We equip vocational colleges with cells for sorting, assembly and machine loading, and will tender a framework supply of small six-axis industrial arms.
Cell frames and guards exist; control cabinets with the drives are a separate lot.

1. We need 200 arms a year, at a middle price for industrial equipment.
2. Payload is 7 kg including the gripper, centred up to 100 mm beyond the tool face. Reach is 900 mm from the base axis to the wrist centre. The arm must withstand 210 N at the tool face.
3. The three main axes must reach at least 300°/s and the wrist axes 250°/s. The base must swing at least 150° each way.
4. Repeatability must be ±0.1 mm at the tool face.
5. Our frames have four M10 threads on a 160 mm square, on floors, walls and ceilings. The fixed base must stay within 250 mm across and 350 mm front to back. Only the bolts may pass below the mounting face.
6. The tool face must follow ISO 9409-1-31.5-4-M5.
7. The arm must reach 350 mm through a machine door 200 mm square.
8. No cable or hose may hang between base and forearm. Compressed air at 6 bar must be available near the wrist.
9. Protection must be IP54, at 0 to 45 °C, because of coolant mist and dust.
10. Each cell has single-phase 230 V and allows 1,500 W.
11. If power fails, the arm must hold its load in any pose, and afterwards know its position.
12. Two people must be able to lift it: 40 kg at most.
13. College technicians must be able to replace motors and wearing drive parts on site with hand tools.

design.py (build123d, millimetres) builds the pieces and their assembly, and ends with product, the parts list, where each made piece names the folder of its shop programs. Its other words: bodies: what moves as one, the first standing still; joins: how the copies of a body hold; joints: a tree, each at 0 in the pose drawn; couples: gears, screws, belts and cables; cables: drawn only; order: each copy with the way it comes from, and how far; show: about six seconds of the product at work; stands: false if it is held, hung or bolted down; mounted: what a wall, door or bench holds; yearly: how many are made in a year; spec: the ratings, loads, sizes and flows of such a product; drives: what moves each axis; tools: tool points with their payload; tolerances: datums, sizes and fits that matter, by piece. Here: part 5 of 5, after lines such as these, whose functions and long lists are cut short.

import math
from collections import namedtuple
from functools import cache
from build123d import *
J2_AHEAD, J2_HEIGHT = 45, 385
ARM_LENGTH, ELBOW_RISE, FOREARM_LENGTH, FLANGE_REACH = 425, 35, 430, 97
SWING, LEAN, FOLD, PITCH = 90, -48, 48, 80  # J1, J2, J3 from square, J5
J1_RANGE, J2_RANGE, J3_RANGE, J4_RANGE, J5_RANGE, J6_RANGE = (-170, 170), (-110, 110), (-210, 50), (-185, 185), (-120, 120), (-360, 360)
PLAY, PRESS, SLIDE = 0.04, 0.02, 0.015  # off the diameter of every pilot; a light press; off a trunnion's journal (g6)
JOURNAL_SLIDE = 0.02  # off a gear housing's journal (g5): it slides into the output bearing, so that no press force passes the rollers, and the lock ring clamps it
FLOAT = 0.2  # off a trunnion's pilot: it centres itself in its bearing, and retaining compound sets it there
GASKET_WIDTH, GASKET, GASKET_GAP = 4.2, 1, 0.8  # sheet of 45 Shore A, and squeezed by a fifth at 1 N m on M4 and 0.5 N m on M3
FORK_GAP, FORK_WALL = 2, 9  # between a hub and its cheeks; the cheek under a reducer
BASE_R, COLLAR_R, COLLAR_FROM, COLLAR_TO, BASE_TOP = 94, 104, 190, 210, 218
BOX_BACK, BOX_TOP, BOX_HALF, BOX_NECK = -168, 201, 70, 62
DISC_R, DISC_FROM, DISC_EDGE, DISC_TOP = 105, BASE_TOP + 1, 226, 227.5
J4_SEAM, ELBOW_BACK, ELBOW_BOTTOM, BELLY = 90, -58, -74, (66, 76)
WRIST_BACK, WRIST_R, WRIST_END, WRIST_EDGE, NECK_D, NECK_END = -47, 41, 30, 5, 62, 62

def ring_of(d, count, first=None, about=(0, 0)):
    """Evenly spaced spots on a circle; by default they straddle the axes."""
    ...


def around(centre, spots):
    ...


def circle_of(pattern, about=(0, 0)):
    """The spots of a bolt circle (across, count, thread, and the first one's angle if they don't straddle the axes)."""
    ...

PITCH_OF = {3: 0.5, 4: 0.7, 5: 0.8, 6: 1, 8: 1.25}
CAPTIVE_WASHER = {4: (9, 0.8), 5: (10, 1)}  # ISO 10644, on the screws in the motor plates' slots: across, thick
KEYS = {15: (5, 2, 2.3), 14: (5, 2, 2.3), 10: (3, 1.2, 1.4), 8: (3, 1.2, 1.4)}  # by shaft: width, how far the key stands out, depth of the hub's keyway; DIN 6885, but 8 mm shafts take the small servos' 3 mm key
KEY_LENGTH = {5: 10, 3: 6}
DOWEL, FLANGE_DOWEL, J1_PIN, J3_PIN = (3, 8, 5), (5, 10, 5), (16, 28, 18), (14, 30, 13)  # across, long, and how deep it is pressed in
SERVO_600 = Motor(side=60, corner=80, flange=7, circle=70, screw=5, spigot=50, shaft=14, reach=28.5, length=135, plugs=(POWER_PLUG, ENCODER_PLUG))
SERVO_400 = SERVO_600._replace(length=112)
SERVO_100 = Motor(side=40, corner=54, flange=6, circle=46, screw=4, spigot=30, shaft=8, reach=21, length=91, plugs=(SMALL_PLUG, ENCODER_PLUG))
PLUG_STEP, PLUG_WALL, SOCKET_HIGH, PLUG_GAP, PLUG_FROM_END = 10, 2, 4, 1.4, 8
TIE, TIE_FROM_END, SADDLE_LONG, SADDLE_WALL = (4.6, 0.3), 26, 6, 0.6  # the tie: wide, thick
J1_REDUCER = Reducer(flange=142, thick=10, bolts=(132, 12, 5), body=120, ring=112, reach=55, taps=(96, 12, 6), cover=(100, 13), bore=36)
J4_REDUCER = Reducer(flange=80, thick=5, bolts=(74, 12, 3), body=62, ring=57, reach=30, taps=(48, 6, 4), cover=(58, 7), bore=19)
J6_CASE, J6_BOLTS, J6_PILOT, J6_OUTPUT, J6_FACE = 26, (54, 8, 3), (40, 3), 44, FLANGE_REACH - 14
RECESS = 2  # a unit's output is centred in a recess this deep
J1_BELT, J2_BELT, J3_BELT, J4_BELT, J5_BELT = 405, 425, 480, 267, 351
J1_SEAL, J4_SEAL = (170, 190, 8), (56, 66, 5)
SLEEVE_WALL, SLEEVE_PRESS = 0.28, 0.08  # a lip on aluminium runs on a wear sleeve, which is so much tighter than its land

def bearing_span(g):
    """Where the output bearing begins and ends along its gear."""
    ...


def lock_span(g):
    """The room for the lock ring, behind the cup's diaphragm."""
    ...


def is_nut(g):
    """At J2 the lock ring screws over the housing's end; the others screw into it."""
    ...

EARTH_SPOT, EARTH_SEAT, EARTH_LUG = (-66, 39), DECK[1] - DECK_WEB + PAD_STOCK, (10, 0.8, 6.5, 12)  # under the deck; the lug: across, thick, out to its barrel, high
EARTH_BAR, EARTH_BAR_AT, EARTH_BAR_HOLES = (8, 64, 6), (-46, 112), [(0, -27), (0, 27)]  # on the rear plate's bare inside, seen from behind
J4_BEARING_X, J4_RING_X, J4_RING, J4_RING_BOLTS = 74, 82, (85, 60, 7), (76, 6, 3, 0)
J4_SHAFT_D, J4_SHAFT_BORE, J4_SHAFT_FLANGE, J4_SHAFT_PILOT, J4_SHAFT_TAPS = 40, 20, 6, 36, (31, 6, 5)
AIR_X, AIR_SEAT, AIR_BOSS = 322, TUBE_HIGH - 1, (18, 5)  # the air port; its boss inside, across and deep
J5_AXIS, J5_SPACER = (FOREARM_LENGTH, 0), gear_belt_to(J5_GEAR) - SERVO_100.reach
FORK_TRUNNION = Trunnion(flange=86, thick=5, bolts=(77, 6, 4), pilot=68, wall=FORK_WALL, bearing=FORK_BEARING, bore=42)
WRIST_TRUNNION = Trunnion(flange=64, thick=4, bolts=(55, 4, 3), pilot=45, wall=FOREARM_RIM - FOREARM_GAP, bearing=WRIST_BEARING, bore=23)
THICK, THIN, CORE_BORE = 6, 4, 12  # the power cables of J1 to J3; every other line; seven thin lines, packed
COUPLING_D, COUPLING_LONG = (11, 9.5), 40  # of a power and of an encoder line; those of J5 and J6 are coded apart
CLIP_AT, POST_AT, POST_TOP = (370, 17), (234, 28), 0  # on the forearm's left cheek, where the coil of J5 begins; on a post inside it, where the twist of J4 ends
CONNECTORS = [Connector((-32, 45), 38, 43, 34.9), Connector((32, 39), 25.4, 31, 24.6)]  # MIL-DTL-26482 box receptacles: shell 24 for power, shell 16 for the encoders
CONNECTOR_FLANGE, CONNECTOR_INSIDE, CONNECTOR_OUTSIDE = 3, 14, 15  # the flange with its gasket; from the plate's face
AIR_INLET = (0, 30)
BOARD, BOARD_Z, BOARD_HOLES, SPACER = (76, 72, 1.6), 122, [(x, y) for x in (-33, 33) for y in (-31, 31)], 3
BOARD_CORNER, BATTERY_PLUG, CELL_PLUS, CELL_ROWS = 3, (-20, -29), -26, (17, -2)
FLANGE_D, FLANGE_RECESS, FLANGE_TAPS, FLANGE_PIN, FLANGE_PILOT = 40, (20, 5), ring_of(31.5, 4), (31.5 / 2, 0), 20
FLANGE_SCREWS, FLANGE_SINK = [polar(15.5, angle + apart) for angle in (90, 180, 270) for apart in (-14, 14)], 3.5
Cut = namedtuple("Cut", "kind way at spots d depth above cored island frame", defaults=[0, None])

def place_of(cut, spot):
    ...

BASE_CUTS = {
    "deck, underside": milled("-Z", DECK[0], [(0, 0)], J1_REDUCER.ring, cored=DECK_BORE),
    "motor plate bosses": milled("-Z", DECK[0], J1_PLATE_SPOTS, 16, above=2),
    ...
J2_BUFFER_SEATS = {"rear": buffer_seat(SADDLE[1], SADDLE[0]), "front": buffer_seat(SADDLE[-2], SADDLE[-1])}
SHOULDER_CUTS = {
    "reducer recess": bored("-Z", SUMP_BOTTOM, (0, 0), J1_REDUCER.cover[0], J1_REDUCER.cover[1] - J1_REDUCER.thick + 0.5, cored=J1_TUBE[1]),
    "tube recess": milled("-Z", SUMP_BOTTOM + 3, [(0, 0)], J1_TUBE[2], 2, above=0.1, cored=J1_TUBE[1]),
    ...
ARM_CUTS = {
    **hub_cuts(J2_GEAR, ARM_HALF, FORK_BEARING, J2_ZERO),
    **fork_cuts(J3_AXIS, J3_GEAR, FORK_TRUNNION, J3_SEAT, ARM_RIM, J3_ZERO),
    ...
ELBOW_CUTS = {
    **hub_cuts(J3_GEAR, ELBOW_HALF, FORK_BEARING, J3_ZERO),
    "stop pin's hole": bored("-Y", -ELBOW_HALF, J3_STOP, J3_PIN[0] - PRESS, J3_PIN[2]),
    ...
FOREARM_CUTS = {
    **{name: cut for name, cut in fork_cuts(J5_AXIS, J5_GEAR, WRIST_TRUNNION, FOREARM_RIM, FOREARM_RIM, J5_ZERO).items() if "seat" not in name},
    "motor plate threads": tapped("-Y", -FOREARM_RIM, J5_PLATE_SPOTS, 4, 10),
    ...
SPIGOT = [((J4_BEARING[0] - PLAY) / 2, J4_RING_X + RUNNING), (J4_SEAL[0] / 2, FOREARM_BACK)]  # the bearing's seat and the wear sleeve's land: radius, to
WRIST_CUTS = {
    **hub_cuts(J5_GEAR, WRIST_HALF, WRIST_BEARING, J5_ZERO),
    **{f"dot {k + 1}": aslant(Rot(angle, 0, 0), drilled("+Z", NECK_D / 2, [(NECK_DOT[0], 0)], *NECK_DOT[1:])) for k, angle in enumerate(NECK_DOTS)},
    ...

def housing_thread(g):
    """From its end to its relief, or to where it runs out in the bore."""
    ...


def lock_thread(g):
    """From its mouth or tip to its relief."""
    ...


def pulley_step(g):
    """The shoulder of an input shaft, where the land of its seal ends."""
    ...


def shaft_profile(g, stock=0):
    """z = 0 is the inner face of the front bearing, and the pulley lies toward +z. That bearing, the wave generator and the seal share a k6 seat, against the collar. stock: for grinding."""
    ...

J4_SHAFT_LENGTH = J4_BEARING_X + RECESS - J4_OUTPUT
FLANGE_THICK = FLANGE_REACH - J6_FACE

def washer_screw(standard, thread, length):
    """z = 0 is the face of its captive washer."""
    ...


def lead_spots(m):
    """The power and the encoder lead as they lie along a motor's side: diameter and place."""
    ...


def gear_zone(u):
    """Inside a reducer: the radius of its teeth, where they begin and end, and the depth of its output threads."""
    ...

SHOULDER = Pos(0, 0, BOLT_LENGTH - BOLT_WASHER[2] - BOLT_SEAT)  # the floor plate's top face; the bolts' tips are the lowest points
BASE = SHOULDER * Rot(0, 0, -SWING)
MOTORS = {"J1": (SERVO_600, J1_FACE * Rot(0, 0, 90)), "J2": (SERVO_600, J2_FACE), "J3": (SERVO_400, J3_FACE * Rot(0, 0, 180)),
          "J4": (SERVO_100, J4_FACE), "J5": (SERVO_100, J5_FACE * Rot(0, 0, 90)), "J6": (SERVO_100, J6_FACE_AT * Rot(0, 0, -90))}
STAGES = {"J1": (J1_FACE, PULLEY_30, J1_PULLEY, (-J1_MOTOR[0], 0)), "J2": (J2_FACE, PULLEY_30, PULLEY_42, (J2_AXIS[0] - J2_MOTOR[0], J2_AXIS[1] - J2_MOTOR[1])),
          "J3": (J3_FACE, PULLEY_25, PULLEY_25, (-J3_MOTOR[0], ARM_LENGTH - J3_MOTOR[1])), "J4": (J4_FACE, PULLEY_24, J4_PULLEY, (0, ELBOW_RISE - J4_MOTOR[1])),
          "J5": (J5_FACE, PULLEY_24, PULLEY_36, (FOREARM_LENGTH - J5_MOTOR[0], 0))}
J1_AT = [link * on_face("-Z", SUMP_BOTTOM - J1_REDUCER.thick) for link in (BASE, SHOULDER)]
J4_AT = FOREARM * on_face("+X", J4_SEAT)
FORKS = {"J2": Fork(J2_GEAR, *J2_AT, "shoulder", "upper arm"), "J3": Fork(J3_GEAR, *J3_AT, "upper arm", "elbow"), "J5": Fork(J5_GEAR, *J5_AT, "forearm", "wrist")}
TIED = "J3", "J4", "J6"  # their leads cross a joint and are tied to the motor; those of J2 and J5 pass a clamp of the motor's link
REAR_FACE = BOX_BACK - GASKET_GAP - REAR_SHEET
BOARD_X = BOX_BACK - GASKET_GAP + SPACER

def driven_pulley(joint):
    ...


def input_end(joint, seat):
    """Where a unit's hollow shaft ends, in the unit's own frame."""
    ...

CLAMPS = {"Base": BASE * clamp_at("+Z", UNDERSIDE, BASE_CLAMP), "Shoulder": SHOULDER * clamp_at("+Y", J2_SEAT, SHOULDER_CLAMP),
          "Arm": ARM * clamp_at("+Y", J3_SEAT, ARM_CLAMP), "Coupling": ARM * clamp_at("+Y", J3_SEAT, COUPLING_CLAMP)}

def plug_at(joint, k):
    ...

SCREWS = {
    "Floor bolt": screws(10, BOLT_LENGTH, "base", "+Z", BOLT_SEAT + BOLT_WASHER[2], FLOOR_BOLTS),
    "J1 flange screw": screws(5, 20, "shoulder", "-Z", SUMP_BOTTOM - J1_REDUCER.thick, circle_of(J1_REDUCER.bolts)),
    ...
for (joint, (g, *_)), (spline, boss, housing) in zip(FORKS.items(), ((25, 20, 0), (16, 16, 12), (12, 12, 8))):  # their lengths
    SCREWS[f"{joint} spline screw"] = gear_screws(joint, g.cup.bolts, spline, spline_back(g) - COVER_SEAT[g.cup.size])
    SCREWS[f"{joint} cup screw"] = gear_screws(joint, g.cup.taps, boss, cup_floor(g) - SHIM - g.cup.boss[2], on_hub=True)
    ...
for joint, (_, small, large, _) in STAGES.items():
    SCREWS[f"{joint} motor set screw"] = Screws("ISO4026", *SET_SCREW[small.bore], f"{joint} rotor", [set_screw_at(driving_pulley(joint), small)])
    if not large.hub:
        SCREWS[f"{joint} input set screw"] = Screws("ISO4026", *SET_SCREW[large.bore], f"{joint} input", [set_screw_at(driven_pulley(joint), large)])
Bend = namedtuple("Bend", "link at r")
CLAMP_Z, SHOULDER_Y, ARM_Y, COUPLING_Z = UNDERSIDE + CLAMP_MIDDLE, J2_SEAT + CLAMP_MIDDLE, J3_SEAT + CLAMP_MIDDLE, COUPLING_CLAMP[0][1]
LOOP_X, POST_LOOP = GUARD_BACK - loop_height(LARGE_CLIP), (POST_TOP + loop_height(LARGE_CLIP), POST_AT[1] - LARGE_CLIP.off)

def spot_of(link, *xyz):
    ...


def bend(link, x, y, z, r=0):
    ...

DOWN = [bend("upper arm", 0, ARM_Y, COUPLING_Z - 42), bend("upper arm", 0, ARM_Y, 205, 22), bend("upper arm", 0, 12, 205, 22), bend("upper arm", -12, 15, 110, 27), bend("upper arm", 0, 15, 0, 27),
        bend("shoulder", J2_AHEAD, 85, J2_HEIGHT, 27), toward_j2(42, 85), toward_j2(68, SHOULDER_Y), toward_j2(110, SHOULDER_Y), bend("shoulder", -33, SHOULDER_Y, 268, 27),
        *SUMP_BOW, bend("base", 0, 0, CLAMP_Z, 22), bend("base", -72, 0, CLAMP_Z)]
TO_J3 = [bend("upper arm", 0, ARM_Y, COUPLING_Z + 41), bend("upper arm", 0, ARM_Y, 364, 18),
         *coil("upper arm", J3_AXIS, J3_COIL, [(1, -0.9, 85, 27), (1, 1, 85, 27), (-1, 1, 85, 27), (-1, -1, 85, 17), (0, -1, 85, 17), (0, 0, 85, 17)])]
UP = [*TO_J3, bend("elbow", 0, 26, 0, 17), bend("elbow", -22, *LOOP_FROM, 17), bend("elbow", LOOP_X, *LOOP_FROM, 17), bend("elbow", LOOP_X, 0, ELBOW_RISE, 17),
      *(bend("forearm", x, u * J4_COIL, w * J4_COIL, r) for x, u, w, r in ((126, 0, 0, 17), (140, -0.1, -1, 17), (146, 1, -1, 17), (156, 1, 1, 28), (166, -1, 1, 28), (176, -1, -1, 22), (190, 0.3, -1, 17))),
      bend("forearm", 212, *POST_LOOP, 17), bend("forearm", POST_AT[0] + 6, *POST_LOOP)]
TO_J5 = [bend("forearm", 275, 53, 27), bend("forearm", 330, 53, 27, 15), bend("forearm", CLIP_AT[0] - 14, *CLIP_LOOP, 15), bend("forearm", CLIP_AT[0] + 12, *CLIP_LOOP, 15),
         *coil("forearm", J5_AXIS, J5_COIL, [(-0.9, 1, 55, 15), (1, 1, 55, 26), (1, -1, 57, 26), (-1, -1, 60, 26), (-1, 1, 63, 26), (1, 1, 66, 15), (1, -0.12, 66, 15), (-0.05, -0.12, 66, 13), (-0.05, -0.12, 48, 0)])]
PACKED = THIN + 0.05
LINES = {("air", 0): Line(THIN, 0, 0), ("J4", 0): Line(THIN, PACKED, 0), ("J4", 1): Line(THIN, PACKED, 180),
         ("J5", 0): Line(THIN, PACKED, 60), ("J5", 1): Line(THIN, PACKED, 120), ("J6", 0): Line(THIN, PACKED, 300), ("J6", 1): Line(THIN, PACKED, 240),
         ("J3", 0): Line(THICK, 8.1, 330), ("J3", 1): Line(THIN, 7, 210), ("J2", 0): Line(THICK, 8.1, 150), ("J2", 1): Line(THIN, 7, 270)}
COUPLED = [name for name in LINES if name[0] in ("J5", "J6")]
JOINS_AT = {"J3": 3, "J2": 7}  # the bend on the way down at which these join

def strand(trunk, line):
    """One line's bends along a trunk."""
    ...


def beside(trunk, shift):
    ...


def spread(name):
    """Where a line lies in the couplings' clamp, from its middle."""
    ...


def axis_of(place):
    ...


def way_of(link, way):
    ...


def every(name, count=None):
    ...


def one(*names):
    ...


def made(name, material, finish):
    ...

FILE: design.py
def bought(name, material, finish, grams, **more):
    return {"bought": name, "material": material, "finish": finish, "grams": grams, **more}


def female(thread, spots, z0, z1):
    return [{"male": False, "d": thread, "pitch": PITCH_OF[thread], "from": [*spot, z0], "to": [*spot, z1]} for spot in spots]


WHITE = "#f1f1ef paint"
PIECES = {name: made(name, material, finish) for material, finish, names in (
    ("aluminium A356", WHITE, ["Base", "Shoulder", "Upper arm", "Elbow housing", "Forearm", "Wrist housing", "Elbow cap",
                               *(f"{link} cover {hand}" for link in ("Shoulder", "Arm", "Forearm") for hand in ("right", "left"))]),
    ("aluminium 5052-H32", WHITE, ["Rear plate", "Wrist cap", "Zero plate"]),
    ("aluminium 6061-T6", "aluminium", ["Fork trunnion", "Wrist trunnion", "J4 clamp ring", "Pulley 24", "Pulley 25", "Pulley 30", "Pulley 36", "Pulley 42", "J1 pulley", "J4 pulley",
                                        *(f"{joint} gear cover" for joint in FORKS)]),
    ("aluminium 7075-T6", "aluminium", ["J4 shaft"]),
    ("steel C45", "blackened steel", ["Tool flange", *(f"{joint} {piece}" for joint in FORKS for piece in ("gear housing", "lock ring", "input shaft"))]),
    ("steel C45", WHITE, [f"{joint} clamp ring" for joint in FORKS]),
    ("PA12", "grey plastic", ["J1 belt guard"]),
    ("mild steel S235", "zinc steel", [*(f"{joint} motor plate" for joint in STAGES), "J4 guard"]),
    ("steel DC01", "zinc steel", ["Bottom plate", "Cable clamp"]),
    ("acetal (POM)", "white plastic", ["J1 cable tube", "J4 cable tube"]),
    ("rubber NBR", "black rubber", [f"{place} gasket" for place in ("Rear", "Shoulder", "Arm", "Cap", "Forearm", "Wrist")]),
    ("FR4", "green plastic", ["Battery board"])) for name in names}

SERVOS = {SERVO_600: ("600 W, 1.91 N m", 7000, 2.4, 2000), SERVO_400: ("400 W, 1.27 N m", 6000, 1.3, 1500), SERVO_100: ("100 W, 0.32 N m", 6000, 0.32, 580)}  # rating, rpm, brake, grams
UNITS = {"J1": (J1_REDUCER, "size 32, 80:1, hollow shaft", 3100), "J4": (J4_REDUCER, "size 17, 50:1, hollow shaft", 680), "J6": (None, "size 14, 50:1", 420)}
CUP_SETS = {"J2": (80, 890), "J3": (80, 420), "J5": (50, 150)}  # ratio, grams
GEAR_PARTS = "flexspline", "circular spline", "wave generator"
for joint, (m, _) in MOTORS.items():
    rating, rpm, brake, grams = SERVOS[m]
    name = f"AC servo motor {rating}, 230 V, {rpm} rpm, {m.side} mm frame, with 24 V brake {brake} N m and multi-turn absolute encoder that reports its thermal protector"
    for part, finish, share in (("stator", "black paint", 0.5), ("brake", "steel", 0.17), ("encoder", "black plastic", 0.08), ("rotor", "steel", 0.25)):
        PIECES[f"{joint} {part}"] = bought(name, "steel", finish, round(share * grams))
for joint, (u, size, grams) in UNITS.items():
    name, finish = f"strain wave reducer unit {size}, sealed, with crossed roller output bearing", "steel" if u else "blackened steel"
    for part, share in zip(GEAR_PARTS, (0.45, 0.4, 0.15) if u else (0.25, 0.63, 0.12)):
        PIECES[f"{joint} {part}"] = bought(name, "steel", finish, round(share * grams))
    if u:
        PIECES[f"{joint} circular spline"]["threads"] = female(u.taps[2], circle_of(u.taps), u.reach, u.reach - gear_zone(u)[3])
for joint, (ratio, grams) in CUP_SETS.items():
    g = FORKS[joint].gear
    for part, share in zip(GEAR_PARTS, (0.14, 0.36, 0.5)):
        PIECES[f"{joint} {part}"] = bought(f"strain wave reducer, cup component set CSG-{g.cup.size}-{ratio}-2A, rigid wave generator with a {g.front[0]} mm keyed bore, "
                                           f"packed with {g.grease} g of Harmonic Grease SK-1A", "steel", "steel", round(share * (grams + g.grease)))
    for piece, male, (start, end) in (("gear housing", is_nut(g), housing_thread(g)), ("lock ring", not is_nut(g), lock_thread(g))):
        PIECES[f"{joint} {piece}"]["threads"] = [{"male": male, "d": g.lock[0], "pitch": g.lock[1], "from": [0, 0, start], "to": [0, 0, end]}]
    for piece, size in zip(("output seal", "input seal"), g.seals):
        PIECES[f"{joint} {piece}"] = bought("radial shaft seal of low section {} x {} x {}, greased".format(*size), "rubber NBR", "black rubber", round(size[0] * size[2] / 50, 1))
    width = KEYS[g.pulley.bore][0]
    PIECES[f"{joint} key"] = bought(f"parallel key DIN 6885 A {width} x {width} x {KEY_LENGTH[width]}", "steel C45", "steel", round(width ** 2 * KEY_LENGTH[width] / 140, 1))
PIECES["J6 flexspline"]["threads"] = female(3, FLANGE_SCREWS, J6_FACE - NECK_END, J6_FACE - NECK_END - 7)
for joint, end in (("J1", input_end("J1", J1_AT[0])), ("J4", input_end("J4", J4_AT))):
    PIECES[f"{joint} wave generator"]["threads"] = female(3, ring_of(*STAGES[joint][2].hub[1:]), end, end - math.copysign(8, end))
for (joint, (_, small, _, _)), length in zip(STAGES.items(), (J1_BELT, J2_BELT, J3_BELT, J4_BELT, J5_BELT)):
    belt = small.belt
    PIECES[f"{joint} belt"] = bought(f"toothed belt HTD {length}-{belt.pitch}M-{belt.width}, {belt.pitch} mm pitch, cut in pairs from one sleeve", "rubber CR", "black rubber", round(length * belt.width * belt.pitch / 1300))
# The trunnions' bearings have C4 clearance (0.03 to 0.05 in the 6810, 0.023 to 0.04 in the 6806), of which the cold hub's press leaves a few microns
BEARINGS = {"J2 bearing": ("ball bearing 6810-2RS C4", 52), "J3 bearing": ("ball bearing 6810-2RS C4", 52), "J5 bearing": ("ball bearing 6806-2RS C4", 26),
            "J2 front bearing": ("ball bearing 6902-2RS", 16), "J3 front bearing": ("ball bearing 6902-2RS", 16), "J5 front bearing": ("ball bearing 6800-2RS", 5),
            "J2 tail bearing": ("ball bearing 6000-ZZ", 19), "J3 tail bearing": ("ball bearing 699-ZZ", 8), "J5 tail bearing": ("ball bearing MR105-ZZ", 1.3),
            "J2 output bearing": ("crossed roller bearing CRBS 908 UU C1 P5, 90 x 106 x 8", 135), "J3 output bearing": ("crossed roller bearing CRBS 708 UU C1 P5, 70 x 86 x 8", 105),
            "J5 output bearing": ("crossed roller bearing CRBS 508 UU C1 P5, 50 x 66 x 8", 80), "J4 bearing": ("crossed roller bearing RA5008 UU, 50 x 66 x 8", 80)}
for place, (name, grams) in BEARINGS.items():
    PIECES |= {f"{place} {which} ring": bought(name, "bearing steel 100Cr6", "steel", round(share * grams, 1)) for which, share in (("inner", 0.3), ("outer", 0.7))}
for joint, size, grams in (("J1", J1_SEAL, 70), ("J4", J4_SEAL, 8)):
    PIECES[f"{joint} lip seal"] = bought("radial shaft seal {} x {} x {}, greased".format(*size), "rubber NBR", "black rubber", grams)
for joint, size, grams in (("J1", J1_SEAL, 12), ("J4", J4_SEAL, 2), *((joint, f.gear.seals[0], round(f.gear.seals[0][0] / 30, 1)) for joint, f in FORKS.items())):
    PIECES[f"{joint} wear sleeve"] = bought(f"hard stainless wear sleeve for a {size[0]} mm shaft, {SLEEVE_WALL} wall, ground to Ra 0.4", "stainless steel 420", "steel", grams)
PIECES |= {name: {"bought": f"{s.standard} M{s.thread}x{s.length}", "finish": "zinc steel" if " cover " in name or " cap " in name else "blackened steel"} for name, s in SCREWS.items()}
PIECES |= {name: bought(f"screw {s.standard} M{s.thread}x{s.length} with a captive hardened washer, ISO 10644", "steel", "blackened steel", round(washer_screw(*s[:3]).volume * 0.00785, 1),
                        threads=[{"male": True, "d": s.thread, "pitch": PITCH_OF[s.thread], "from": [0, 0, 0], "to": [0, 0, CAPTIVE_WASHER[s.thread][1] - s.length]}])
           for name, s in SCREWS.items() if s.washer}
PIECES |= {
    "Floor washer": {"bought": "ISO7089 M10"},
    "Clamp stud": {"bought": "STUD M4x10"},  # self-clinching; its flush head is left off
    "Clamp nut": {"bought": "ISO10511 M4"},
    **{name: {"bought": f"ISO2338 {size[0]}x{size[1]}"} for name, size in (("Cup dowel", DOWEL), ("Root dowel", DOWEL))},
    "J1 stop pin": bought("hardened dowel pin ISO 8734, {} m6 x {}".format(*J1_PIN), "bearing steel 100Cr6", "steel", 43),
    "J3 stop pin": bought("hardened dowel pin with inside thread ISO 8735, {} m6 x {}".format(*J3_PIN), "bearing steel 100Cr6", "steel", 31),
    "J2 spacer ring": bought("ground shim ring 90 x 94 x 1.5", "spring steel", "steel", 7),
    "Flange dowel": bought("diamond locating pin {} x {}, hardened and ground, with a press-in shank".format(*FLANGE_DOWEL), "bearing steel 100Cr6", "steel", 1.3),
    **{f"{joint} friction shim": bought(f"diamond-coated friction shim for a size {FORKS[joint].gear.cup.size} cup", "spring steel", "nickel", grams) for joint, grams in (("J2", 2), ("J3", 1), ("J5", 0.5))},
    "Fork shim": bought("laminated shim 50 x 54 x 1, peeled to fit", "stainless steel 304", "steel", 1.3),
    "Wrist shim": bought("laminated shim 30 x 34 x 1, peeled to fit", "stainless steel 304", "steel", 0.8),
    "Earth lug": bought("angled ring terminal M5 for 1.5 mm2", "copper", "steel", 1.5),
    "Earth bar": bought("earth terminal bar, 8 ways for 2.5 mm2", "brass C360", "brass", 22),
    **{f"{clamp} liner": bought("self-adhesive sponge rubber strip, 12 wide, wound on until the clamp squeezes it by a third", "foam", "black rubber", 1.5) for clamp in CLAMPS},
    "Elbow grommet": bought("self-adhesive split sponge rubber grommet for a 12 mm bundle", "foam", "black rubber", 0.5),
    "Guard grommet": bought("open grommet with a rounded mouth, for a 30 mm hole in 3 mm sheet, 23 mm bore", "rubber NBR", "black rubber", 2),
    **{f"{joint} power coupling": bought(f"slim in-line plug and socket, 11 mm, 6 poles with a leading earth, 250 V 5 A, latching, coding {code}", "PBT-GF30 V0", "black plastic", 7) for joint, code in (("J5", "A"), ("J6", "B"))},
    **{f"{joint} encoder coupling": bought(f"slim in-line plug and socket, 9.5 mm, 8 poles, shielded, 30 V 1 A, latching, coding {code}", "PBT-GF30 V0", "black plastic", 5) for joint, code in (("J5", "C"), ("J6", "D"))},
    **{name: bought(f"self-adhesive split rubber saddle for two leads of {sizes} mm", "rubber NBR", "black rubber", 1) for name, sizes in (("Lead saddle", "6 and 4"), ("Small lead saddle", "4"))},
    **{name: bought(f"stainless steel cable tie 4.6 x {long}", "stainless steel 304", "steel", grams) for name, long, grams in (("Lead tie", 300, 3), ("Small lead tie", 200, 2))},
    "Guard spacer": bought("spacer 4.3 x 8 x 25", "aluminium 6061-T6", "aluminium", 2.5),
    "J5 plate spacer": bought(f"spacer 4.3 x 10 x {J5_SPACER:g}", "steel", "zinc steel", 4),
    "Board spacer": bought("nylon spacer 3.2 x 6 x 3", "PA6", "white plastic", 0.1),
    "Power connector": bought("circular box receptacle MS3112E24-31P, 31 poles, 600 V 13 A, keyed, with flange gasket", "aluminium A380", "nickel", 55),
    "Encoder connector": bought("circular box receptacle MS3112E16-26S, 26 poles, keyed, with flange gasket", "aluminium A380", "nickel", 25),
    **{name: bought(f"servo {kind}, {lead}", "PBT-GF30 V0", "black plastic", grams) for names, kind, grams in (
        (("Power plug", "Tall power plug"), "power plug, 20 x 14 mm, 6 poles, 250 V 15 A", 9), (("Small power plug", "Tall small power plug"), "power plug, 13 x 11 mm, 6 poles, 250 V 8 A", 4),
        (("Encoder plug", "Tall encoder plug"), "encoder plug, 9 x 15 mm, 9 poles, shielded, 30 V 1 A", 4)) for name, lead in zip(names, ("keyed, right-angled", "keyed, lead toward the shaft"))},
    "Air fitting": bought("sealing bulkhead air fitting M8 for 4 mm tube", "brass C360", "nickel", 5, threads=[{"male": True, "d": 8, "pitch": PITCH_OF[8], "from": [0, 0, 0], "to": [0, 0, -5]}]),
    "J1 buffer": bought("polyurethane bumper cap 28 x 12 for a 16 mm pin, 95 Shore A", "TPU", "#e9e7e0 plastic", 7),
    "J2 buffer": bought("polyurethane bumper block 64 x 20 x 10 with steel washers, 95 Shore A", "TPU", "#e9e7e0 plastic", 16),
    "J3 buffer": bought("polyurethane bush 14 x 22 x 17, 95 Shore A", "TPU", "#e9e7e0 plastic", 5),
    "Zero plug": bought("blanking plug for a 4 mm hole", "rubber NBR", "black rubber", 0.2),
    "Window plug": bought("oval blind grommet 24 x 15", "rubber NBR", "#3a3a3c rubber", 2),
    "Sealing cap": bought("blanking cap for a 48 mm hole", "rubber NBR", "#e9e7e0 rubber", 7),
    "Cable clip": bought("nylon P-clip 8 mm", "PA6", "black plastic", 1),
    "Trunk clip": bought("nylon P-clip 12 mm", "PA6", "black plastic", 1.5)}

PLUGS = {"J1": ["Power plug-1", "Encoder plug-1"], "J2": ["Power plug-2", "Encoder plug-2"], "J3": ["Tall power plug-1", "Tall encoder plug-1"],
         "J4": ["Tall small power plug-1", "Tall encoder plug-2"], "J5": ["Small power plug-1", "Encoder plug-3"], "J6": ["Tall small power plug-2", "Tall encoder plug-3"]}
LEAD_GRIPS = {"J3": ["Lead saddle-1", "Lead tie-1"], "J4": ["Small lead saddle-1", "Small lead tie-1"], "J6": ["Small lead saddle-2", "Small lead tie-2"]}
COUPLINGS = [f"{joint} {('power', 'encoder')[k]} coupling-1" for joint, k in COUPLED]
DRIVING = {"J1": "Pulley 30-1", "J2": "Pulley 30-2", "J3": "Pulley 25-1", "J4": "Pulley 24-1", "J5": "Pulley 24-2"}
DRIVEN = {"J1": "J1 pulley-1", "J2": "Pulley 42-1", "J3": "Pulley 25-2", "J4": "J4 pulley-1", "J5": "Pulley 36-1"}
FAR_SIDE = {"J2": ("Fork trunnion-1", "Fork shim-1"), "J3": ("Fork trunnion-2", "Fork shim-2"), "J5": ("Wrist trunnion-1", "Wrist shim-1")}
CUP_DOWELS, ZERO_PLUG = dict(zip(FORKS, every("Cup dowel", 3))), dict(zip(FORKS, every("Zero plug", 3)))
Axis6 = namedtuple("Axis6", "on moves at way range pose ratio rated peak speed")  # ratio: of the reducer, as it is mounted
AXES = {"J1": Axis6("base", "shoulder", (0, 0, BASE_TOP), "+Z", J1_RANGE, SWING, -80, 165, 312, 370),  # its drive is limited to 312 of 390 N m, which spares the shoulder cheeks' feet
        "J2": Axis6("shoulder", "upper arm", (J2_AHEAD, 0, J2_HEIGHT), "+Y", J2_RANGE, LEAN, -80, 165, 390, 370),
        "J3": Axis6("upper arm", "elbow", (0, 0, ARM_LENGTH), "+Y", J3_RANGE, FOLD, -80, 80, 175, 430),
        "J4": Axis6("elbow", "forearm", (J4_SEAM, 0, ELBOW_RISE), "+X", J4_RANGE, 0, 51, 21, 44, 300),
        "J5": Axis6("forearm", "wrist", (FOREARM_LENGTH, 0, 0), "+Y", J5_RANGE, PITCH, -50, 18, 44, 460),
        "J6": Axis6("wrist", "flange", (J6_FACE, 0, 0), "+X", J6_RANGE, 0, -50, 7, 23, 600)}

BODIES = {
    "base": one("Base", "Bottom plate", "Rear gasket", "Rear plate", "Power connector", "Encoder connector", "Air fitting", "Battery board", "Zero plate", "Cable clamp", "J1 stop pin", "J1 buffer",
                "Base liner", "Earth lug", "Earth bar", "J1 lip seal", "J1 circular spline", "J1 belt guard") + every("Board spacer", 4) + every("Clamp stud", 2) + every("Clamp nut", 2) + every("Floor washer", 4),
    "shoulder": one("Shoulder", "Shoulder cover right", "Shoulder cover left", "J1 flexspline", "J1 cable tube", "J1 wear sleeve", "Cable clamp-2", "Shoulder liner") + every("Shoulder gasket", 2) + every("J2 buffer", 2),
    "upper arm": one("Upper arm", "Arm cover right", "Arm cover left", "Cable clamp-3", "Arm liner", "Cable clamp-4", "Coupling liner") + every("Arm gasket", 2) + COUPLINGS,
    "elbow": one("Elbow housing", "Elbow cap", "Cap gasket", "J3 stop pin", "J3 buffer", "Guard grommet", "J4 flexspline", "J4 bearing outer ring", "J4 clamp ring", "J4 lip seal", "Elbow grommet", "J4 guard", "Trunk clip-1") + every("Guard spacer", 2),
    "forearm": one("Forearm", "Forearm cover right", "Forearm cover left", "Window plug", "Sealing cap", "Air fitting-2", "J4 circular spline", "J4 cable tube", "J4 shaft", "J4 bearing inner ring",
                   "J4 wear sleeve", "Root dowel", "Trunk clip-2", "Cable clip") + every("Forearm gasket", 2) + every("J5 plate spacer", 4),
    "wrist": one("Wrist housing", "Wrist cap", "Wrist gasket", "J6 circular spline"),
    "flange": one("Tool flange", "J6 flexspline", "Flange dowel"),
    "J6 rotor": one("J6 rotor", "J6 wave generator")}
JOINTS, COUPLES, DRIVES = [], [], []
for joint, a in AXES.items():
    hinge = {"type": "hinge", "on": a.on, "axis": way_of(a.on, a.way)}
    output = f"{joint} flexspline-1" if a.ratio < 0 else f"{joint} circular spline-1"
    BODIES[a.on] += one(f"{joint} stator", f"{joint} brake", f"{joint} encoder") + PLUGS[joint] + LEAD_GRIPS.get(joint, [])
    JOINTS += [{"name": joint, **hinge, "moves": a.moves, "at": spot_of(a.on, *a.at), "range": [end - a.pose for end in a.range]},
               {"name": f"{joint} rotor", **hinge, "moves": f"{joint} rotor", "at": [round(v, 3) for v in MOTORS[joint][1].position]}]
    DRIVES.append({"joint": joint, "by": one(f"{joint} stator", f"{joint} rotor"), "rated": a.rated, "peak": a.peak, "speed": a.speed, "brake": True})
    COUPLES.append({"follows": f"{joint} input" if joint in STAGES else f"{joint} rotor", "drive": joint, "ratio": a.ratio, "between": [f"{joint} wave generator-1", output], "unit": True})
    if joint in STAGES:
        BODIES[a.on] += one(f"{joint} motor plate") + every(f"{joint} belt", 2)
        BODIES |= {f"{joint} input": [f"{joint} wave generator-1", DRIVEN[joint]], f"{joint} rotor": [f"{joint} rotor-1", DRIVING[joint]]}
        JOINTS.append({"name": f"{joint} input", **hinge, "moves": f"{joint} input", "at": [round(v, 3) for v in driven_pulley(joint).position]})
        COUPLES += [{"follows": f"{joint} rotor", "drive": f"{joint} input", "between": [DRIVING[joint], DRIVEN[joint]], "belt": belt} for belt in every(f"{joint} belt", 2)]
for joint, f in FORKS.items():
    def parts(*names):
        return [f"{joint} {name}-1" for name in names]
    BODIES[f.fork] += [*FAR_SIDE[joint], ZERO_PLUG[joint], *parts("gear housing", "lock ring", "output seal", "circular spline", "gear cover", "input seal",
                                                                  "output bearing inner ring", "front bearing outer ring", "bearing inner ring"), *parts("spacer ring") * bool(f.gear.spacer)]
    BODIES[f.hub] += [CUP_DOWELS[joint], *parts("flexspline", "friction shim", "clamp ring", "wear sleeve", "output bearing outer ring", "tail bearing outer ring", "bearing outer ring")]
    BODIES[f"{joint} input"] += [*every(f"{joint} key", 2), *parts("input shaft", "front bearing inner ring", "tail bearing inner ring")]
for name, s in SCREWS.items():
    BODIES[s.body] += every(name)

HUBS = {"J2": "Upper arm-1", "J3": "Elbow housing-1", "J5": "Wrist housing-1"}

JOINS = [[*one(a, b), "press"] for a, b in (
    ("J1 lip seal", "Base"), ("J4 lip seal", "J4 clamp ring"), ("J1 wear sleeve", "Shoulder"), ("J4 wear sleeve", "Forearm"), ("Window plug", "Forearm cover right"), ("Sealing cap", "Forearm"),
    ("Clamp stud-1", "Bottom plate"), ("Clamp stud-2", "Bottom plate"), ("J1 stop pin", "Base"), ("J1 buffer", "J1 stop pin"),
    ("J3 stop pin", "Elbow housing"), ("J3 buffer", "J3 stop pin"), ("Guard grommet", "J4 guard"), ("Root dowel", "J4 shaft"), ("Flange dowel", "Tool flange"),
    *zip(ZERO_PLUG.values(), ("Shoulder", "Upper arm", "Forearm")), *((coupling, "Coupling liner") for coupling in COUPLINGS))]
for joint, hub in HUBS.items():
    JOINS += [[piece, hub, "press"] for piece in (CUP_DOWELS[joint], f"{joint} wear sleeve-1", *(f"{joint} {which}bearing outer ring-1" for which in ("", "output ", "tail ")))]
    JOINS += [[f"{joint} {piece}-1", f"{joint} input shaft-1", "press"] for piece in ("wave generator", "front bearing inner ring")]
    JOINS += [[f"{joint} {a}-1", f"{joint} {b}-1", "press"] for a, b in (("output seal", "lock ring"), ("input seal", "gear cover"))]
for joint, (saddle, tie) in LEAD_GRIPS.items():
    JOINS += [[saddle, f"{joint} brake-1", "glue"], [tie, f"{joint} brake-1", "tie"]]
JOINS += [[plug, f"{joint} encoder-1", "press"] for joint, plugs in PLUGS.items() for plug in plugs]  # each plug also has its latch
JOINS += [[*one(a, b), "glue"] for a, b in (
    *((f"{clamp} liner", f"Cable clamp-{k + 1}") for k, clamp in enumerate(CLAMPS)), ("Elbow grommet", "Elbow housing"),
    ("J4 bearing inner ring", "Forearm"),  # a removable retaining compound, which sets after the forearm is bolted to its shaft
    *((FAR_SIDE[joint][0], fork) for joint, fork in zip(FORKS, ("Shoulder", "Upper arm", "Forearm"))),  # the same in a trunnion's pilot, after the joint has been swung to centre it
    ("Bottom plate", "Base"))]  # flange sealant, since a plate this thin can't squeeze a gasket; the flanges of gears and their covers are laid on it too


# ---------------------------------------------------------------- order of assembly
def put(names, link, way, travel):
    return {"put": names, "from": way_of(link, way), "travel": travel}


def drive_in(name, travel=60):
    return {"put": every(name), "from": axis_of(SCREWS[name].places[0]), "travel": travel}


def reducer_parts(joint):
    return one(f"{joint} flexspline", f"{joint} circular spline", f"{joint} wave generator")


def bearing_parts(place):
    return one(f"{place} bearing inner ring", f"{place} bearing outer ring")


def tie_leads(joint):
    """The tie is looped over the motor's end and drawn tight once the motor's screws are in, since it bars the way to them."""
    return {"put": LEAD_GRIPS[joint][1:], "in_place": "wound"}


def motor_group(joint):
    """A motor is given its plugs, saddle, plate and pulley beside the robot; that of J4, whose end can't be reached later, also its tie."""
    at = MOTORS[joint][1]
    steps = [{"put": one(f"{joint} stator", f"{joint} rotor", f"{joint} brake", f"{joint} encoder")}, {"put": PLUGS[joint], "from": axis_of(at * Rot(-90, 0, 0)), "travel": 20}]
    if joint in TIED:
        steps.append({"put": LEAD_GRIPS[joint][:1], "from": axis_of(at * Rot(-90, 0, 0)), "travel": 20})
    if joint in STAGES:
        steps += [{"put": one(f"{joint} motor plate"), "from": axis_of(at), "travel": 40}, drive_in(f"{joint} motor screw", 150),
                  {"put": [DRIVING[joint]], "from": axis_of(at), "travel": 30}, drive_in(f"{joint} motor set screw", 20)]
    return {"group": f"{joint} drive", "steps": [*steps, tie_leads(joint)] if joint == "J4" else steps}


def belt_drive(joint, link, way, travel):
    pulley_steps = [put([DRIVEN[joint]], link, way, 100), drive_in(f"{joint} pulley screw", 100) if STAGES[joint][2].hub else drive_in(f"{joint} input set screw", 30)]
    return [*pulley_steps, motor_group(joint), put([f"@{joint} drive"], link, way, travel), drive_in(f"{joint} plate screw", 100), {"put": every(f"{joint} belt", 2), "in_place": "wound"}]  # two endless belts are laid on, and then tensioned together by their motor


def fork_joint(joint, way, travel):
    """The hub gets its bearings and its clamp ring on the bench, and slides between the cheeks. The housing slides into the output bearing, and the lock ring is tightened through it.
    The trunnion then finds its place. The whole gear goes in, and comes out, from the belt's side; it is packed with grease before its cover is closed."""
    f, (trunnion, shim) = FORKS[joint], FAR_SIDE[joint]

    def right(names, far=60):
        return put(names, f.fork, "-Y", far)
    hub = [{"put": [HUBS[joint]]}, right(bearing_parts(f"{joint} tail")), right([CUP_DOWELS[joint]]), right(one(f"{joint} wear sleeve")), right(one(f"{joint} friction shim")),
           {"group": f"{joint} lock", "steps": [{"put": one(f"{joint} lock ring")}, put(one(f"{joint} output seal"), f.fork, "+Y", 20)]}, right([f"@{joint} lock"]),
           right(bearing_parts(f"{joint} output")), right(one(f"{joint} clamp ring")), drive_in(f"{joint} ring screw"), *([right(one(f"{joint} spacer ring"))] if f.gear.spacer else []),
           put(bearing_parts(joint), f.fork, "+Y", 20)]
    shaft = [{"put": one(f"{joint} input shaft")}, put([f"{joint} key-1"], f.fork, "+X", 20), right(one(f"{joint} wave generator")), right(bearing_parts(f"{joint} front"))]
    return [{"group": f"{joint} hub", "steps": hub}, put([f"@{joint} hub"], *way, travel),
            right(one(f"{joint} gear housing")), *([drive_in(f"{joint} housing screw")] if f"{joint} housing screw" in SCREWS else []),
            {"group": f"{joint} trunnion", "steps": [{"put": [trunnion]}, right([shim], 20)]}, put([f"@{joint} trunnion"], f.fork, "+Y", 60), drive_in(f"{joint} trunnion screw"),
            right(one(f"{joint} flexspline"), 90), drive_in(f"{joint} cup screw", 90), right(one(f"{joint} circular spline")),
            {"group": f"{joint} shaft", "steps": shaft}, right([f"@{joint} shaft"], 90),
            {"group": f"{joint} cover", "steps": [{"put": one(f"{joint} gear cover")}, right(one(f"{joint} input seal"), 20)]}, right([f"@{joint} cover"]), drive_in(f"{joint} spline screw"), drive_in(f"{joint} grease plug", 20),
            put([f"{joint} key-2"], f.fork, "+X", 10), put([ZERO_PLUG[joint]], f.fork, "+Y", 40)]


def close_covers(name, link, lift=0):
    """lift: the shoulder's covers pass over the J1 buffer."""
    def lay(piece, way):
        return {"put": [piece], "path": [[25 * v for v in way_of(link, way)], [0, 0, lift], [40 * v for v in way_of(link, way)]]} if lift else put([piece], link, way, 50)
    return [step for k, (hand, way) in enumerate((("right", "-Y"), ("left", "+Y")))
            for step in (lay(f"{name} gasket-{k + 1}", way), lay(f"{name} cover {hand}-1", way), drive_in(f"{name} cover screw, {hand}"))]


ORDER = [
    {"put": one("Base")}, put(one("J1 stop pin"), "base", "+Z", 30), put(one("J1 buffer"), "base", "+Z", 20), put(one("J1 lip seal"), "base", "+Z", 20),
    put(one("Earth lug"), "base", "-Z", 100), drive_in("Earth lug screw", 100),
    {"group": "shoulder", "steps": [{"put": one("Shoulder")}, put(one("J1 wear sleeve"), "base", "-Z", 100), put(one("J1 cable tube"), "base", "-Z", 20), put(reducer_parts("J1"), "base", "-Z", 120), drive_in("J1 flange screw", 100)]},
    put(["@shoulder"], "base", "+Z", 200), drive_in("J1 deck screw", 110), *belt_drive("J1", "base", "-Z", 210),
    put(one("J1 belt guard"), "base", "-Z", 80), drive_in("Belt guard screw", 80),
    *(step for k, seat in enumerate(J2_BUFFER_SEATS.values()) for names in ([f"J2 buffer-{k + 1}"], every("J2 buffer screw")[2 * k:2 * k + 2])
      for step in [{"put": names, "from": axis_of(SHOULDER * seat), "travel": 30}]),
    *fork_joint("J2", ("upper arm", "+Z"), 180), *belt_drive("J2", "shoulder", "-Y", 200),
    *fork_joint("J3", ("upper arm", "+Z"), 200), *belt_drive("J3", "upper arm", "-Y", 150), tie_leads("J3"),
    put(bearing_parts("J4"), "elbow", "+X", 30),
    {"group": "J4 ring", "steps": [{"put": one("J4 clamp ring")}, put(one("J4 lip seal"), "elbow", "+X", 20)]}, put(["@J4 ring"], "elbow", "+X", 30), drive_in("J4 ring screw"),
    {"group": "J4 gear", "steps": [{"put": reducer_parts("J4")}, put(one("J4 cable tube"), "elbow", "+X", 70), put(one("J4 shaft"), "elbow", "+X", 20), drive_in("J4 output screw", 100),
                                   put(one("Root dowel"), "elbow", "+X", 20)]},
    put(["@J4 gear"], "elbow", "-X", 160), drive_in("J4 flange screw"), put(one("Elbow grommet"), "elbow", "-X", 40), *belt_drive("J4", "elbow", "-X", 140),
    put(every("Guard spacer", 2), "elbow", "-X", 40), put(one("J4 guard"), "elbow", "-X", 20), drive_in("Guard screw"), put(one("Guard grommet"), "elbow", "-X", 20),
    put(["Trunk clip-1"], "elbow", "-X", 20), drive_in("Guard clip screw"),
    {"group": "forearm", "steps": [{"put": one("Forearm")}, put(one("J4 wear sleeve"), "forearm", "-X", 20)]},
    put(["@forearm"], "forearm", "+X", 40), drive_in("Forearm root screw", 420), put(one("Sealing cap"), "forearm", "+X", 130), put(["Air fitting-2"], "forearm", "+Z", 20),
    *fork_joint("J5", ("forearm", "+X"), 130), put(every("J5 plate spacer", 4), "forearm", "-Y", 20), *belt_drive("J5", "forearm", "-Y", 120),
    motor_group("J6"), put(["@J6 drive"], "wrist", "-X", 130), drive_in("J6 motor screw", 120), tie_leads("J6"), put(reducer_parts("J6"), "wrist", "+X", 30), drive_in("J6 case screw"),
    {"group": "tool flange", "steps": [{"put": one("Tool flange")}, put(one("Flange dowel"), "wrist", "-X", 20)]}, put(["@tool flange"], "wrist", "+X", 20), drive_in("Tool flange screw"),
    put(["Shoulder liner-1"], "shoulder", "+Y", 50), put(["Cable clamp-2"], "shoulder", "+Y", 50), drive_in("Shoulder clamp screw"),
    {"group": "couplings", "steps": [{"put": one("Coupling liner")}, put(COUPLINGS, "upper arm", "+Z", 30)]},
    put(["@couplings"], "upper arm", "+Y", 50), put(one("Arm liner"), "upper arm", "+Y", 50), put(["Cable clamp-3", "Cable clamp-4"], "upper arm", "+Y", 50), drive_in("Arm clamp screw"),
    put(["Trunk clip-2"], "forearm", "+Y", 60), drive_in("Post clip screw"), put(one("Cable clip"), "forearm", "+Y", 30), drive_in("Clip screw"),
    {"group": "rear plate", "steps": [{"put": one("Rear plate")}, put(one("Power connector", "Encoder connector"), "base", "-X", 30), drive_in("Connector screw"), put(["Air fitting-1"], "base", "-X", 20),
                                      put(every("Board spacer", 4), "base", "+X", 20), put(one("Battery board"), "base", "+X", 20), drive_in("Board screw"),
                                      put(one("Earth bar"), "base", "+X", 20), drive_in("Earth bar screw")]},
    put(one("Rear gasket"), "base", "-X", 20), put(["@rear plate"], "base", "-X", 50), drive_in("Rear plate screw"),
    {"group": "bottom plate", "steps": [{"put": one("Bottom plate")}, put(every("Clamp stud", 2), "base", "-Z", 20), put(one("Base liner"), "base", "+Z", 20), put(one("Cable clamp"), "base", "+Z", 40),
                                        put(every("Clamp nut", 2), "base", "+Z", 40)]},
    put(["@bottom plate"], "base", "-Z", 50), drive_in("Bottom plate screw"),
    put(one("Wrist gasket"), "wrist", "-X", 20), put(one("Wrist cap"), "wrist", "-X", 20), drive_in("Wrist cap screw"), *close_covers("Forearm", "forearm"), put(one("Window plug"), "forearm", "-Y", 20),
    put(one("Cap gasket"), "elbow", "-X", 30), put(one("Elbow cap"), "elbow", "-X", 40), drive_in("Elbow cap screw"), *close_covers("Arm", "upper arm"), *close_covers("Shoulder", "shoulder", 10),
    put(one("J3 stop pin"), "elbow", "-Y", 60), put(one("J3 buffer"), "elbow", "-Y", 60), drive_in("Earth screw", 20),
    put(one("Zero plate"), "base", "+X", 20), drive_in("Zero plate screw"),
    *({"put": every(name, 4)[k::2], "path": [[0, 0, lift], [80 * v for v in way_of("base", way)]]} for k, way in enumerate(("-Y", "+Y")) for name, lift in (("Floor washer", 8), ("Floor bolt", 40)))]

# ---------------------------------------------------------------- harness
# The cabinet holds the mains fuse, the six drives with their overcurrent trips, the 24 V supply and the two-channel stop circuit.
# Its controller keeps the mains draw within 1,500 W, and its J1 drive is limited to 312 N m at the joint, in driving and in braking.
# The stop circuit makes a stop of category 1: the drives brake at full torque, that of J1 at its limit, then their power is cut and the brakes close. If the mains fail, the drives short the windings while the brakes close.
# Rail                  Source                       Load                                  Way
# 3 x 0-230 V, 12 A pk  J1 and J2 drives             J1, J2 motors, 3.8 A rated            power connector (13 A), J1 and J2 power cables (4 x 0.75 mm2), plugs (15 A)
# 3 x 0-230 V, 9 A pk   J3 drive                     J3 motor, 2.8 A rated                 power connector, J3 power cable (4 x 0.75 mm2), plug (15 A)
# 3 x 0-230 V, 3.5 A pk J4, J5 and J6 drives         J4, J5, J6 motors, 1.1 A rated        power connector, J4 to J6 power cables (4 x 0.25 mm2), couplings (5 A), plugs (8 A)
# 24 V, 2 A             the drives' brake outputs    six brakes, 0.3 to 0.4 A each         a pair in each power cable
# 5 V, 0.6 A            the drives' encoder inputs   six encoders, with their serial data  encoder connector, six encoder cables; the data carry each thermal protector's state
# 3.6 V, 0.2 mA         battery board, two cells     the encoders' turn counters           battery lead to the encoder connector, a pair in each encoder cable
# Protective earth      the cabinet's earth bar      rear plate, base, every motor's frame the power connector's 31st pole, 1.3 mm2 to the earth bar on the rear plate's bare metal;
#                                                                                          from there 1.5 mm2 to the lug under the deck, and the earth core of each power cable
# Air, 6 bar            the user's supply            the fitting on the forearm            4 mm tube
# The J5 and J6 leads part at four couplings under the upper arm's left cover, which pass the J4 tube one after another; the J4 belts come off with them drawn back.
# Power and encoder lines differ in the size and the poles of every plug and coupling, and the couplings of J5 and J6 in their coding.
# The J1 belts pass over the loose rear plate, with their guard taken off.
# All lines are robot cable for a twist of 360 degrees a metre each way. The spare length that lets a motor or the rear plate be lifted out is left off
SOLDER_X, EARTH_BAR_X = REAR_FACE + CONNECTOR_INSIDE, BOX_BACK - GASKET_GAP + EARTH_BAR[2]


def cable(d, finish, bends):
    """Points and directions along straight runs that are joined by arcs of three diameters' radius or more."""
    through = [[bends[0].link, bends[0].at, (bends[1].at - bends[0].at).normalized()]]
    for before, here, after in zip(bends, bends[1:], bends[2:]):
        a, b = (here.at - before.at).normalized(), (after.at - here.at).normalized()
        run = max(here.r, 3 * d + 0.5) * math.tan(math.radians(a.get_angle(b)) / 2)
        through += [[here.link, here.at - a * run, a], [here.link, here.at + b * run, b]] if run > 0.5 else [[here.link, here.at, b]]
    through.append([bends[-1].link, bends[-1].at, (bends[-1].at - bends[-2].at).normalized()])
    return {"d": d, "finish": finish, "through": [[link, [round(v, 1) for v in at], [round(v, 3) for v in way]] for link, at, way in through]}


def plug_spot(joint, k, off=0):
    """Where the lead leaves a motor's power (0) or encoder (1) plug, or so far off it: at its back, in the base at its side, and from a tall plug along the motor."""
    m, at = MOTORS[joint]
    if joint in TIED:
        place = at * Pos(*lead_spots(m)[k][1], PLUG_FROM_END + m.plugs[k].long / 2 + off - m.length)
    else:
        place = plug_at(joint, k) * Pos(*(((2 * k - 1) * (m.plugs[k].wide / 2 + off), PLUG_STEP / 2) if joint == "J1" else (0, PLUG_STEP + off)))
    return Bend(AXES[joint].on, place.position, 0)


def from_rear(name):
    """From the rear plate, round and under the J1 belt's guard, to the base's clamp and up the trunk."""
    up = strand(DOWN, LINES[name])[JOINS_AT.get(name[0], 0):][::-1]
    _, y, z = (BASE.inverse() * Pos(up[0].at)).position
    if name[0] == "air":
        return [bend("base", REAR_FACE + 9, *AIR_INLET), bend("base", -154, *AIR_INLET), bend("base", -139, y, z), *up[1:]]
    u, w = CONNECTORS[name[1]].at
    start = y - u, w + z - CLAMP_Z
    return [bend("base", SOLDER_X, *start), bend("base", -148, *start), bend("base", -122, y - 1.45 * u, z), bend("base", -84, y, z), *up[1:]]


def last_run(joint, k):
    """From the trunk to the plug."""
    s = 1 - 2 * k
    if joint == "air":
        return [bend("forearm", POST_AT[0] + 12, *POST_LOOP), bend("forearm", 275, 0, 29), bend("forearm", AIR_X, 0, 29), bend("forearm", AIR_X, 0, AIR_SEAT - 9)]
    if joint == "J2":
        x, y, _ = (SHOULDER.inverse() * Pos(plug_spot(joint, k).at)).position
        return [bend("shoulder", *((x + 3.5, y - 3, 336), (x, y + 5, 331))[k]), plug_spot(joint, k)]
    if joint == "J4":
        return [plug_spot(joint, k, 42), plug_spot(joint, k)]
    if joint == "J6":
        return [*beside(TO_J5, Vector(way_of("forearm", "+Z")) * -s * PACKED / 2), bend("wrist", 3 + 2 * s, SERVO_100.side / 2 + SADDLE_WALL + THIN / 2, 4 * s - 1), plug_spot(joint, k, 17), plug_spot(joint, k)]
    return [plug_spot(joint, k, {"J3": 42, "J5": 15}[joint]), plug_spot(joint, k)]


def runs(name):
    """A line's bends: as two lists, if it passes a coupling."""
    low, line = from_rear(name), LINES[name]
    if name[0] in JOINS_AT:
        return [[*low[:-1], low[-1]._replace(r=0), *last_run(*name)]]
    x, y = spread(name)
    below, start, end, above = (bend("upper arm", x, ARM_Y + y, COUPLING_Z + way * (COUPLING_LONG / 2 + more)) for way, more in ((-1, 3), (-1, 0), (1, 0), (1, 3)))
    up = strand(UP, line)
    if name[0] == "J4":
        return [[*low, below, above, *up[:len(TO_J3)], up[len(TO_J3)]._replace(r=0), *last_run(*name)]]
    if name[0] == "air":
        return [low + up[1:-1] + last_run(*name)]
    high = [end, above, *up[:-1], up[-1]._replace(at=up[-1].at + Vector(way_of("forearm", "+X")) * 11), *last_run(*name)]
    return [[*low, below, start], high]


COLOURS = ("#e8701a rubber", "#2f8f4e rubber")  # power and brake, encoder
CABLES = [cable(line.d, "#3a7bd5 plastic" if name[0] == "air" else COLOURS[name[1]], bends) for name, line in LINES.items() for bends in runs(name)]
for k, s in enumerate((1, -1)):
    y, z = -CONNECTORS[k].at[0] + (13, -8)[k], CONNECTORS[k].at[1] - 2
    CABLES.append(cable((THICK, THIN)[k], COLOURS[k], [bend("base", SOLDER_X, y, z), bend("base", -139, y + 4 * s, z), bend("base", -139, 52 * s, 90), plug_spot("J1", k, 34), plug_spot("J1", k)]))
CABLES.append(cable(2.5, "#c0281e plastic", [bend("base", BOARD_X + BOARD[2], *around((0, BOARD_Z), [BATTERY_PLUG])[0]), bend("base", -148, *around((0, BOARD_Z), [BATTERY_PLUG])[0]),
                                            bend("base", -148, -CONNECTORS[1].at[0], CONNECTORS[1].at[1] + 10),
                                            bend("base", SOLDER_X, -CONNECTORS[1].at[0], CONNECTORS[1].at[1] + 10)]))
EARTH_WIRE, (BAR_Y, BAR_Z) = (EARTH_SPOT[0], EARTH_SPOT[1] + EARTH_LUG[2]), (-EARTH_BAR_AT[0], EARTH_BAR_AT[1])
EARTH_POLE = -CONNECTORS[0].at[0], CONNECTORS[0].at[1] + 14
CABLES += [cable(3, "#8fbf2f plastic", bends) for bends in (
    [bend("base", SOLDER_X, *EARTH_POLE), bend("base", -148, *EARTH_POLE), bend("base", -148, BAR_Y, BAR_Z - 18), bend("base", EARTH_BAR_X, BAR_Y, BAR_Z - 18)],
    [bend("base", EARTH_BAR_X, BAR_Y, BAR_Z - 8), bend("base", -152, BAR_Y, BAR_Z - 8), bend("base", -152, 58, 70), bend("base", -150, 58, 32), bend("base", -110, 48, 32),
     bend("base", *EARTH_WIRE, 32), bend("base", *EARTH_WIRE, EARTH_SEAT - EARTH_LUG[3])])]


# ---------------------------------------------------------------- fits
# A bore that is drawn at its nominal size is H7, or H8 under a seal. Pilots, journals and pressed seats are drawn in the middle of their band.
# A position is the zone of an axis about the datums, which are a face and the round that the piece is centred by.
MILLED = [-0.018, 0.018]  # a seat that no boring head reaches


def on_cut(cut, out=0, deep=1.5):
    """A point so far outside a round cut's wall, and so far under its face."""
    return [round(v, 3) for v in (place_of(cut, cut.spots[0]) * Pos(cut.d / 2 + out, 0, -deep)).position]


def fit(at, size, position=None, ra=None):
    """at: a cut, a point, or a diameter and a height of a turned piece."""
    at = on_cut(at) if isinstance(at, Cut) else [round(at[0] / 2, 4), 0, at[1]] if len(at) == 2 else at
    return {key: value for key, value in (("at", at), ("size", size), ("position", position), ("ra", ra)) if value}


def held(face, *fits):
    """The first fit is the datum round."""
    return {"general": "ISO 2768-mK", "datums": [face, fits[0]["at"]], "features": list(fits)}


def floor_of(cut):
    return on_cut(cut, -1.2, cut.depth)


def hub_fits(cuts, tail=0.02, sleeve=0.05):
    """tail, sleeve: the positions of the seats of the tail bearing and the wear sleeve."""
    room = cuts["room for the lock ring"]
    return [fit(cuts["output bearing seat"], MILLED, ra=1.6), fit(cuts["tail bearing seat"], "js6", tail), fit(cuts["bearing seat"], "js6", 0.05),
            fit(on_cut(room, (room.island - room.d) / 2, 3), "js8", sleeve)]


def fork_fits(cuts, position=None):
    return [fit(cuts["gear bore"], "H7", position), fit(cuts["trunnion bore"], "H7", 0.05)]


TOLERANCES = {
    "Base": held(floor_of(BASE_CUTS["reducer recess"]), fit(BASE_CUTS["reducer recess"], "H8"), fit(BASE_CUTS["seal seat"], "H8", 0.1), fit(BASE_CUTS["stop pin's hole"], "js6")),
    "Shoulder": held(on_cut(SHOULDER_CUTS["gear bore"], 1.2, 0), *fork_fits(SHOULDER_CUTS), fit(SHOULDER_CUTS["reducer recess"], "H7"), fit([0, J1_SEAL[0] / 2, DISC_FROM - J1_SEAL[2] / 2], "js8")),
    # At the edge of its zone the J2 tail bearing tilts the input shaft by 2 minutes of arc, which both ball bearings take; the seal's lip follows the sleeve's run-out
    "Upper arm": held(floor_of(ARM_CUTS["output bearing seat"]), *hub_fits(ARM_CUTS, 0.05, 0.1), *fork_fits(ARM_CUTS, 0.05)),
    "Elbow housing": held(floor_of(ELBOW_CUTS["output bearing seat"]), *hub_fits(ELBOW_CUTS), fit(ELBOW_CUTS["stop pin's hole"], "js6"),
                          *(fit(ELBOW_CUTS[name], "H7", 0.05) for name in ("reducer bore", "J4 bearing seat", "ring recess"))),
    "Forearm": held(on_cut(FOREARM_CUTS["gear bore"], 1.2, 0), *fork_fits(FOREARM_CUTS), fit(FOREARM_CUTS["shaft recess"], "H7"),
                    fit([J4_BEARING_X + 4, 0, SPIGOT[0][0]], MILLED), fit([J4_RING_X + 4, 0, SPIGOT[1][0]], "js8")),
    "Wrist housing": held(floor_of(WRIST_CUTS["output bearing seat"]), *hub_fits(WRIST_CUTS), *(fit(WRIST_CUTS[name], "H7", 0.05) for name in ("reducer recess", "motor bore"))),
    "J4 shaft": held([J4_REDUCER.ring / 2 - 1, 0, 0], fit((J4_SHAFT_PILOT - PLAY, -RECESS / 2), "js7"), fit((J4_SHAFT_D - PLAY, J4_SHAFT_LENGTH - 1), "js7", 0.03)),
    "J4 clamp ring": held([J4_RING[1] / 2 + 1, 0, 0], fit((J4_RING[0] - PLAY, J4_RING[2] / 2), "js7"), fit((J4_SEAL[1], J4_RING[2] - 2), "H8", 0.05)),
    # ISO 9409-1: the recess and the pin hole are H7, and the spigot is 40 h8
    "Tool flange": held([-FLANGE_PILOT / 2 - 2, 0, 0], fit((FLANGE_PILOT - PLAY, -RECESS / 2), "js7"), fit((FLANGE_RECESS[0], FLANGE_THICK - 2), "H7", 0.03),
                        fit((FLANGE_D - 0.02, FLANGE_THICK / 2), [-0.019, 0.02], 0.03), fit([*FLANGE_PIN, FLANGE_THICK / 2], "H7", 0.02) | {"d": FLANGE_DOWEL[0]})}
for name, t in (("Fork trunnion", FORK_TRUNNION), ("Wrist trunnion", WRIST_TRUNNION)):
    TOLERANCES[name] = held([t.flange / 2 - 1, 0, 0], fit((t.bearing[0] - SLIDE, t.wall + FORK_GAP + 3), "js6", ra=0.8), fit((t.pilot - FLOAT, t.wall / 2), "js8", 0.02))
for joint, (g, *_) in FORKS.items():
    (start, back), seal_land = bearing_span(g), pulley_step(g) - 2
    TOLERANCES |= {
        f"{joint} gear housing": held([g.flange / 2 - 1, 0, 0], fit((g.bearing[0] - JOURNAL_SLIDE, (start + back) / 2), "js5", ra=0.8), fit((g.pilot - PLAY, g.wall / 2), "js6", 0.02),
                                      fit((g.cup.outside + PLAY / 2, -g.thick - 1), "js6", 0.02)),
        f"{joint} gear cover": held([g.cup.outside / 2 - 1, 0, g.cup.spigot[1]], fit((g.cup.spigot[0] + PLAY / 2, 1), "js6"), fit((g.front[1], -2), "H6", 0.02),
                                    fit((g.seals[1][1], -g.front[2] - 1), "H8", 0.05)),
        f"{joint} lock ring": held([g.bearing[0] / 2 + 1, 0, back], fit((g.seals[0][1], lock_span(g)[1] - 2), "H8")),
        f"{joint} input shaft": held([g.front[0] / 2 + 0.6, 0, -g.cup.cam[2]], fit((g.front[0] + PRESS / 2, seal_land), "js5", ra=0.4),
                                     fit((g.tail[0] - SLIDE / 3, shaft_profile(g)[0][1] + 2), "js5", 0.01), fit((g.pulley.bore - 0.01, pulley_step(g) + 1), "js6", 0.02))}

product = {
    "name": "Six-axis industrial robot arm, 7 kg payload, 900 mm reach",
    "yearly": 200,
    "pieces": PIECES, "bodies": BODIES, "joins": JOINS, "joints": JOINTS, "couples": COUPLES, "drives": DRIVES, "cables": CABLES, "order": ORDER, "tolerances": TOLERANCES,
    "tools": [{"on": "Tool flange-1", "at": spot_of("flange", FLANGE_REACH, 0, 0), "payload_kg": 7}],
    "show": [{"move": {"J2": 88, "J3": -38, "J5": -40, "J6": 90}, "seconds": 1.4},
             {"move": {"J2": 50, "J3": -55, "J5": 10}, "seconds": 0.8},
             {"move": {"J1": -175, "J3": -70, "J4": 90, "J5": -45, "J6": -180}, "seconds": 1.6},
             {"move": {"J2": 85, "J3": -35, "J4": 0, "J5": -40, "J6": -270}, "seconds": 1.2},
             {"move": {"J1": 0, "J2": 0, "J3": 0, "J4": 0, "J5": 0, "J6": 0}, "seconds": 1.6}],
    "stands": False, "mounted": ["Base-1", *every("Floor bolt")],
    "spec": {"grams": 32000,
             "volts": 230, "watts": 1500, "ip": 54, "celsius": [0, 45], "ambient": 45, "mates": [["Base-1", "holes 160"], ["Tool flange-1", "PCD 31.5"]],
             "loads": [{"on": "Tool flange-1", "newtons": 210, "way": [0, 0, -1], "at": spot_of("flange", FLANGE_REACH, 0, 0)}]}}  # the payload, lifted at 2 g
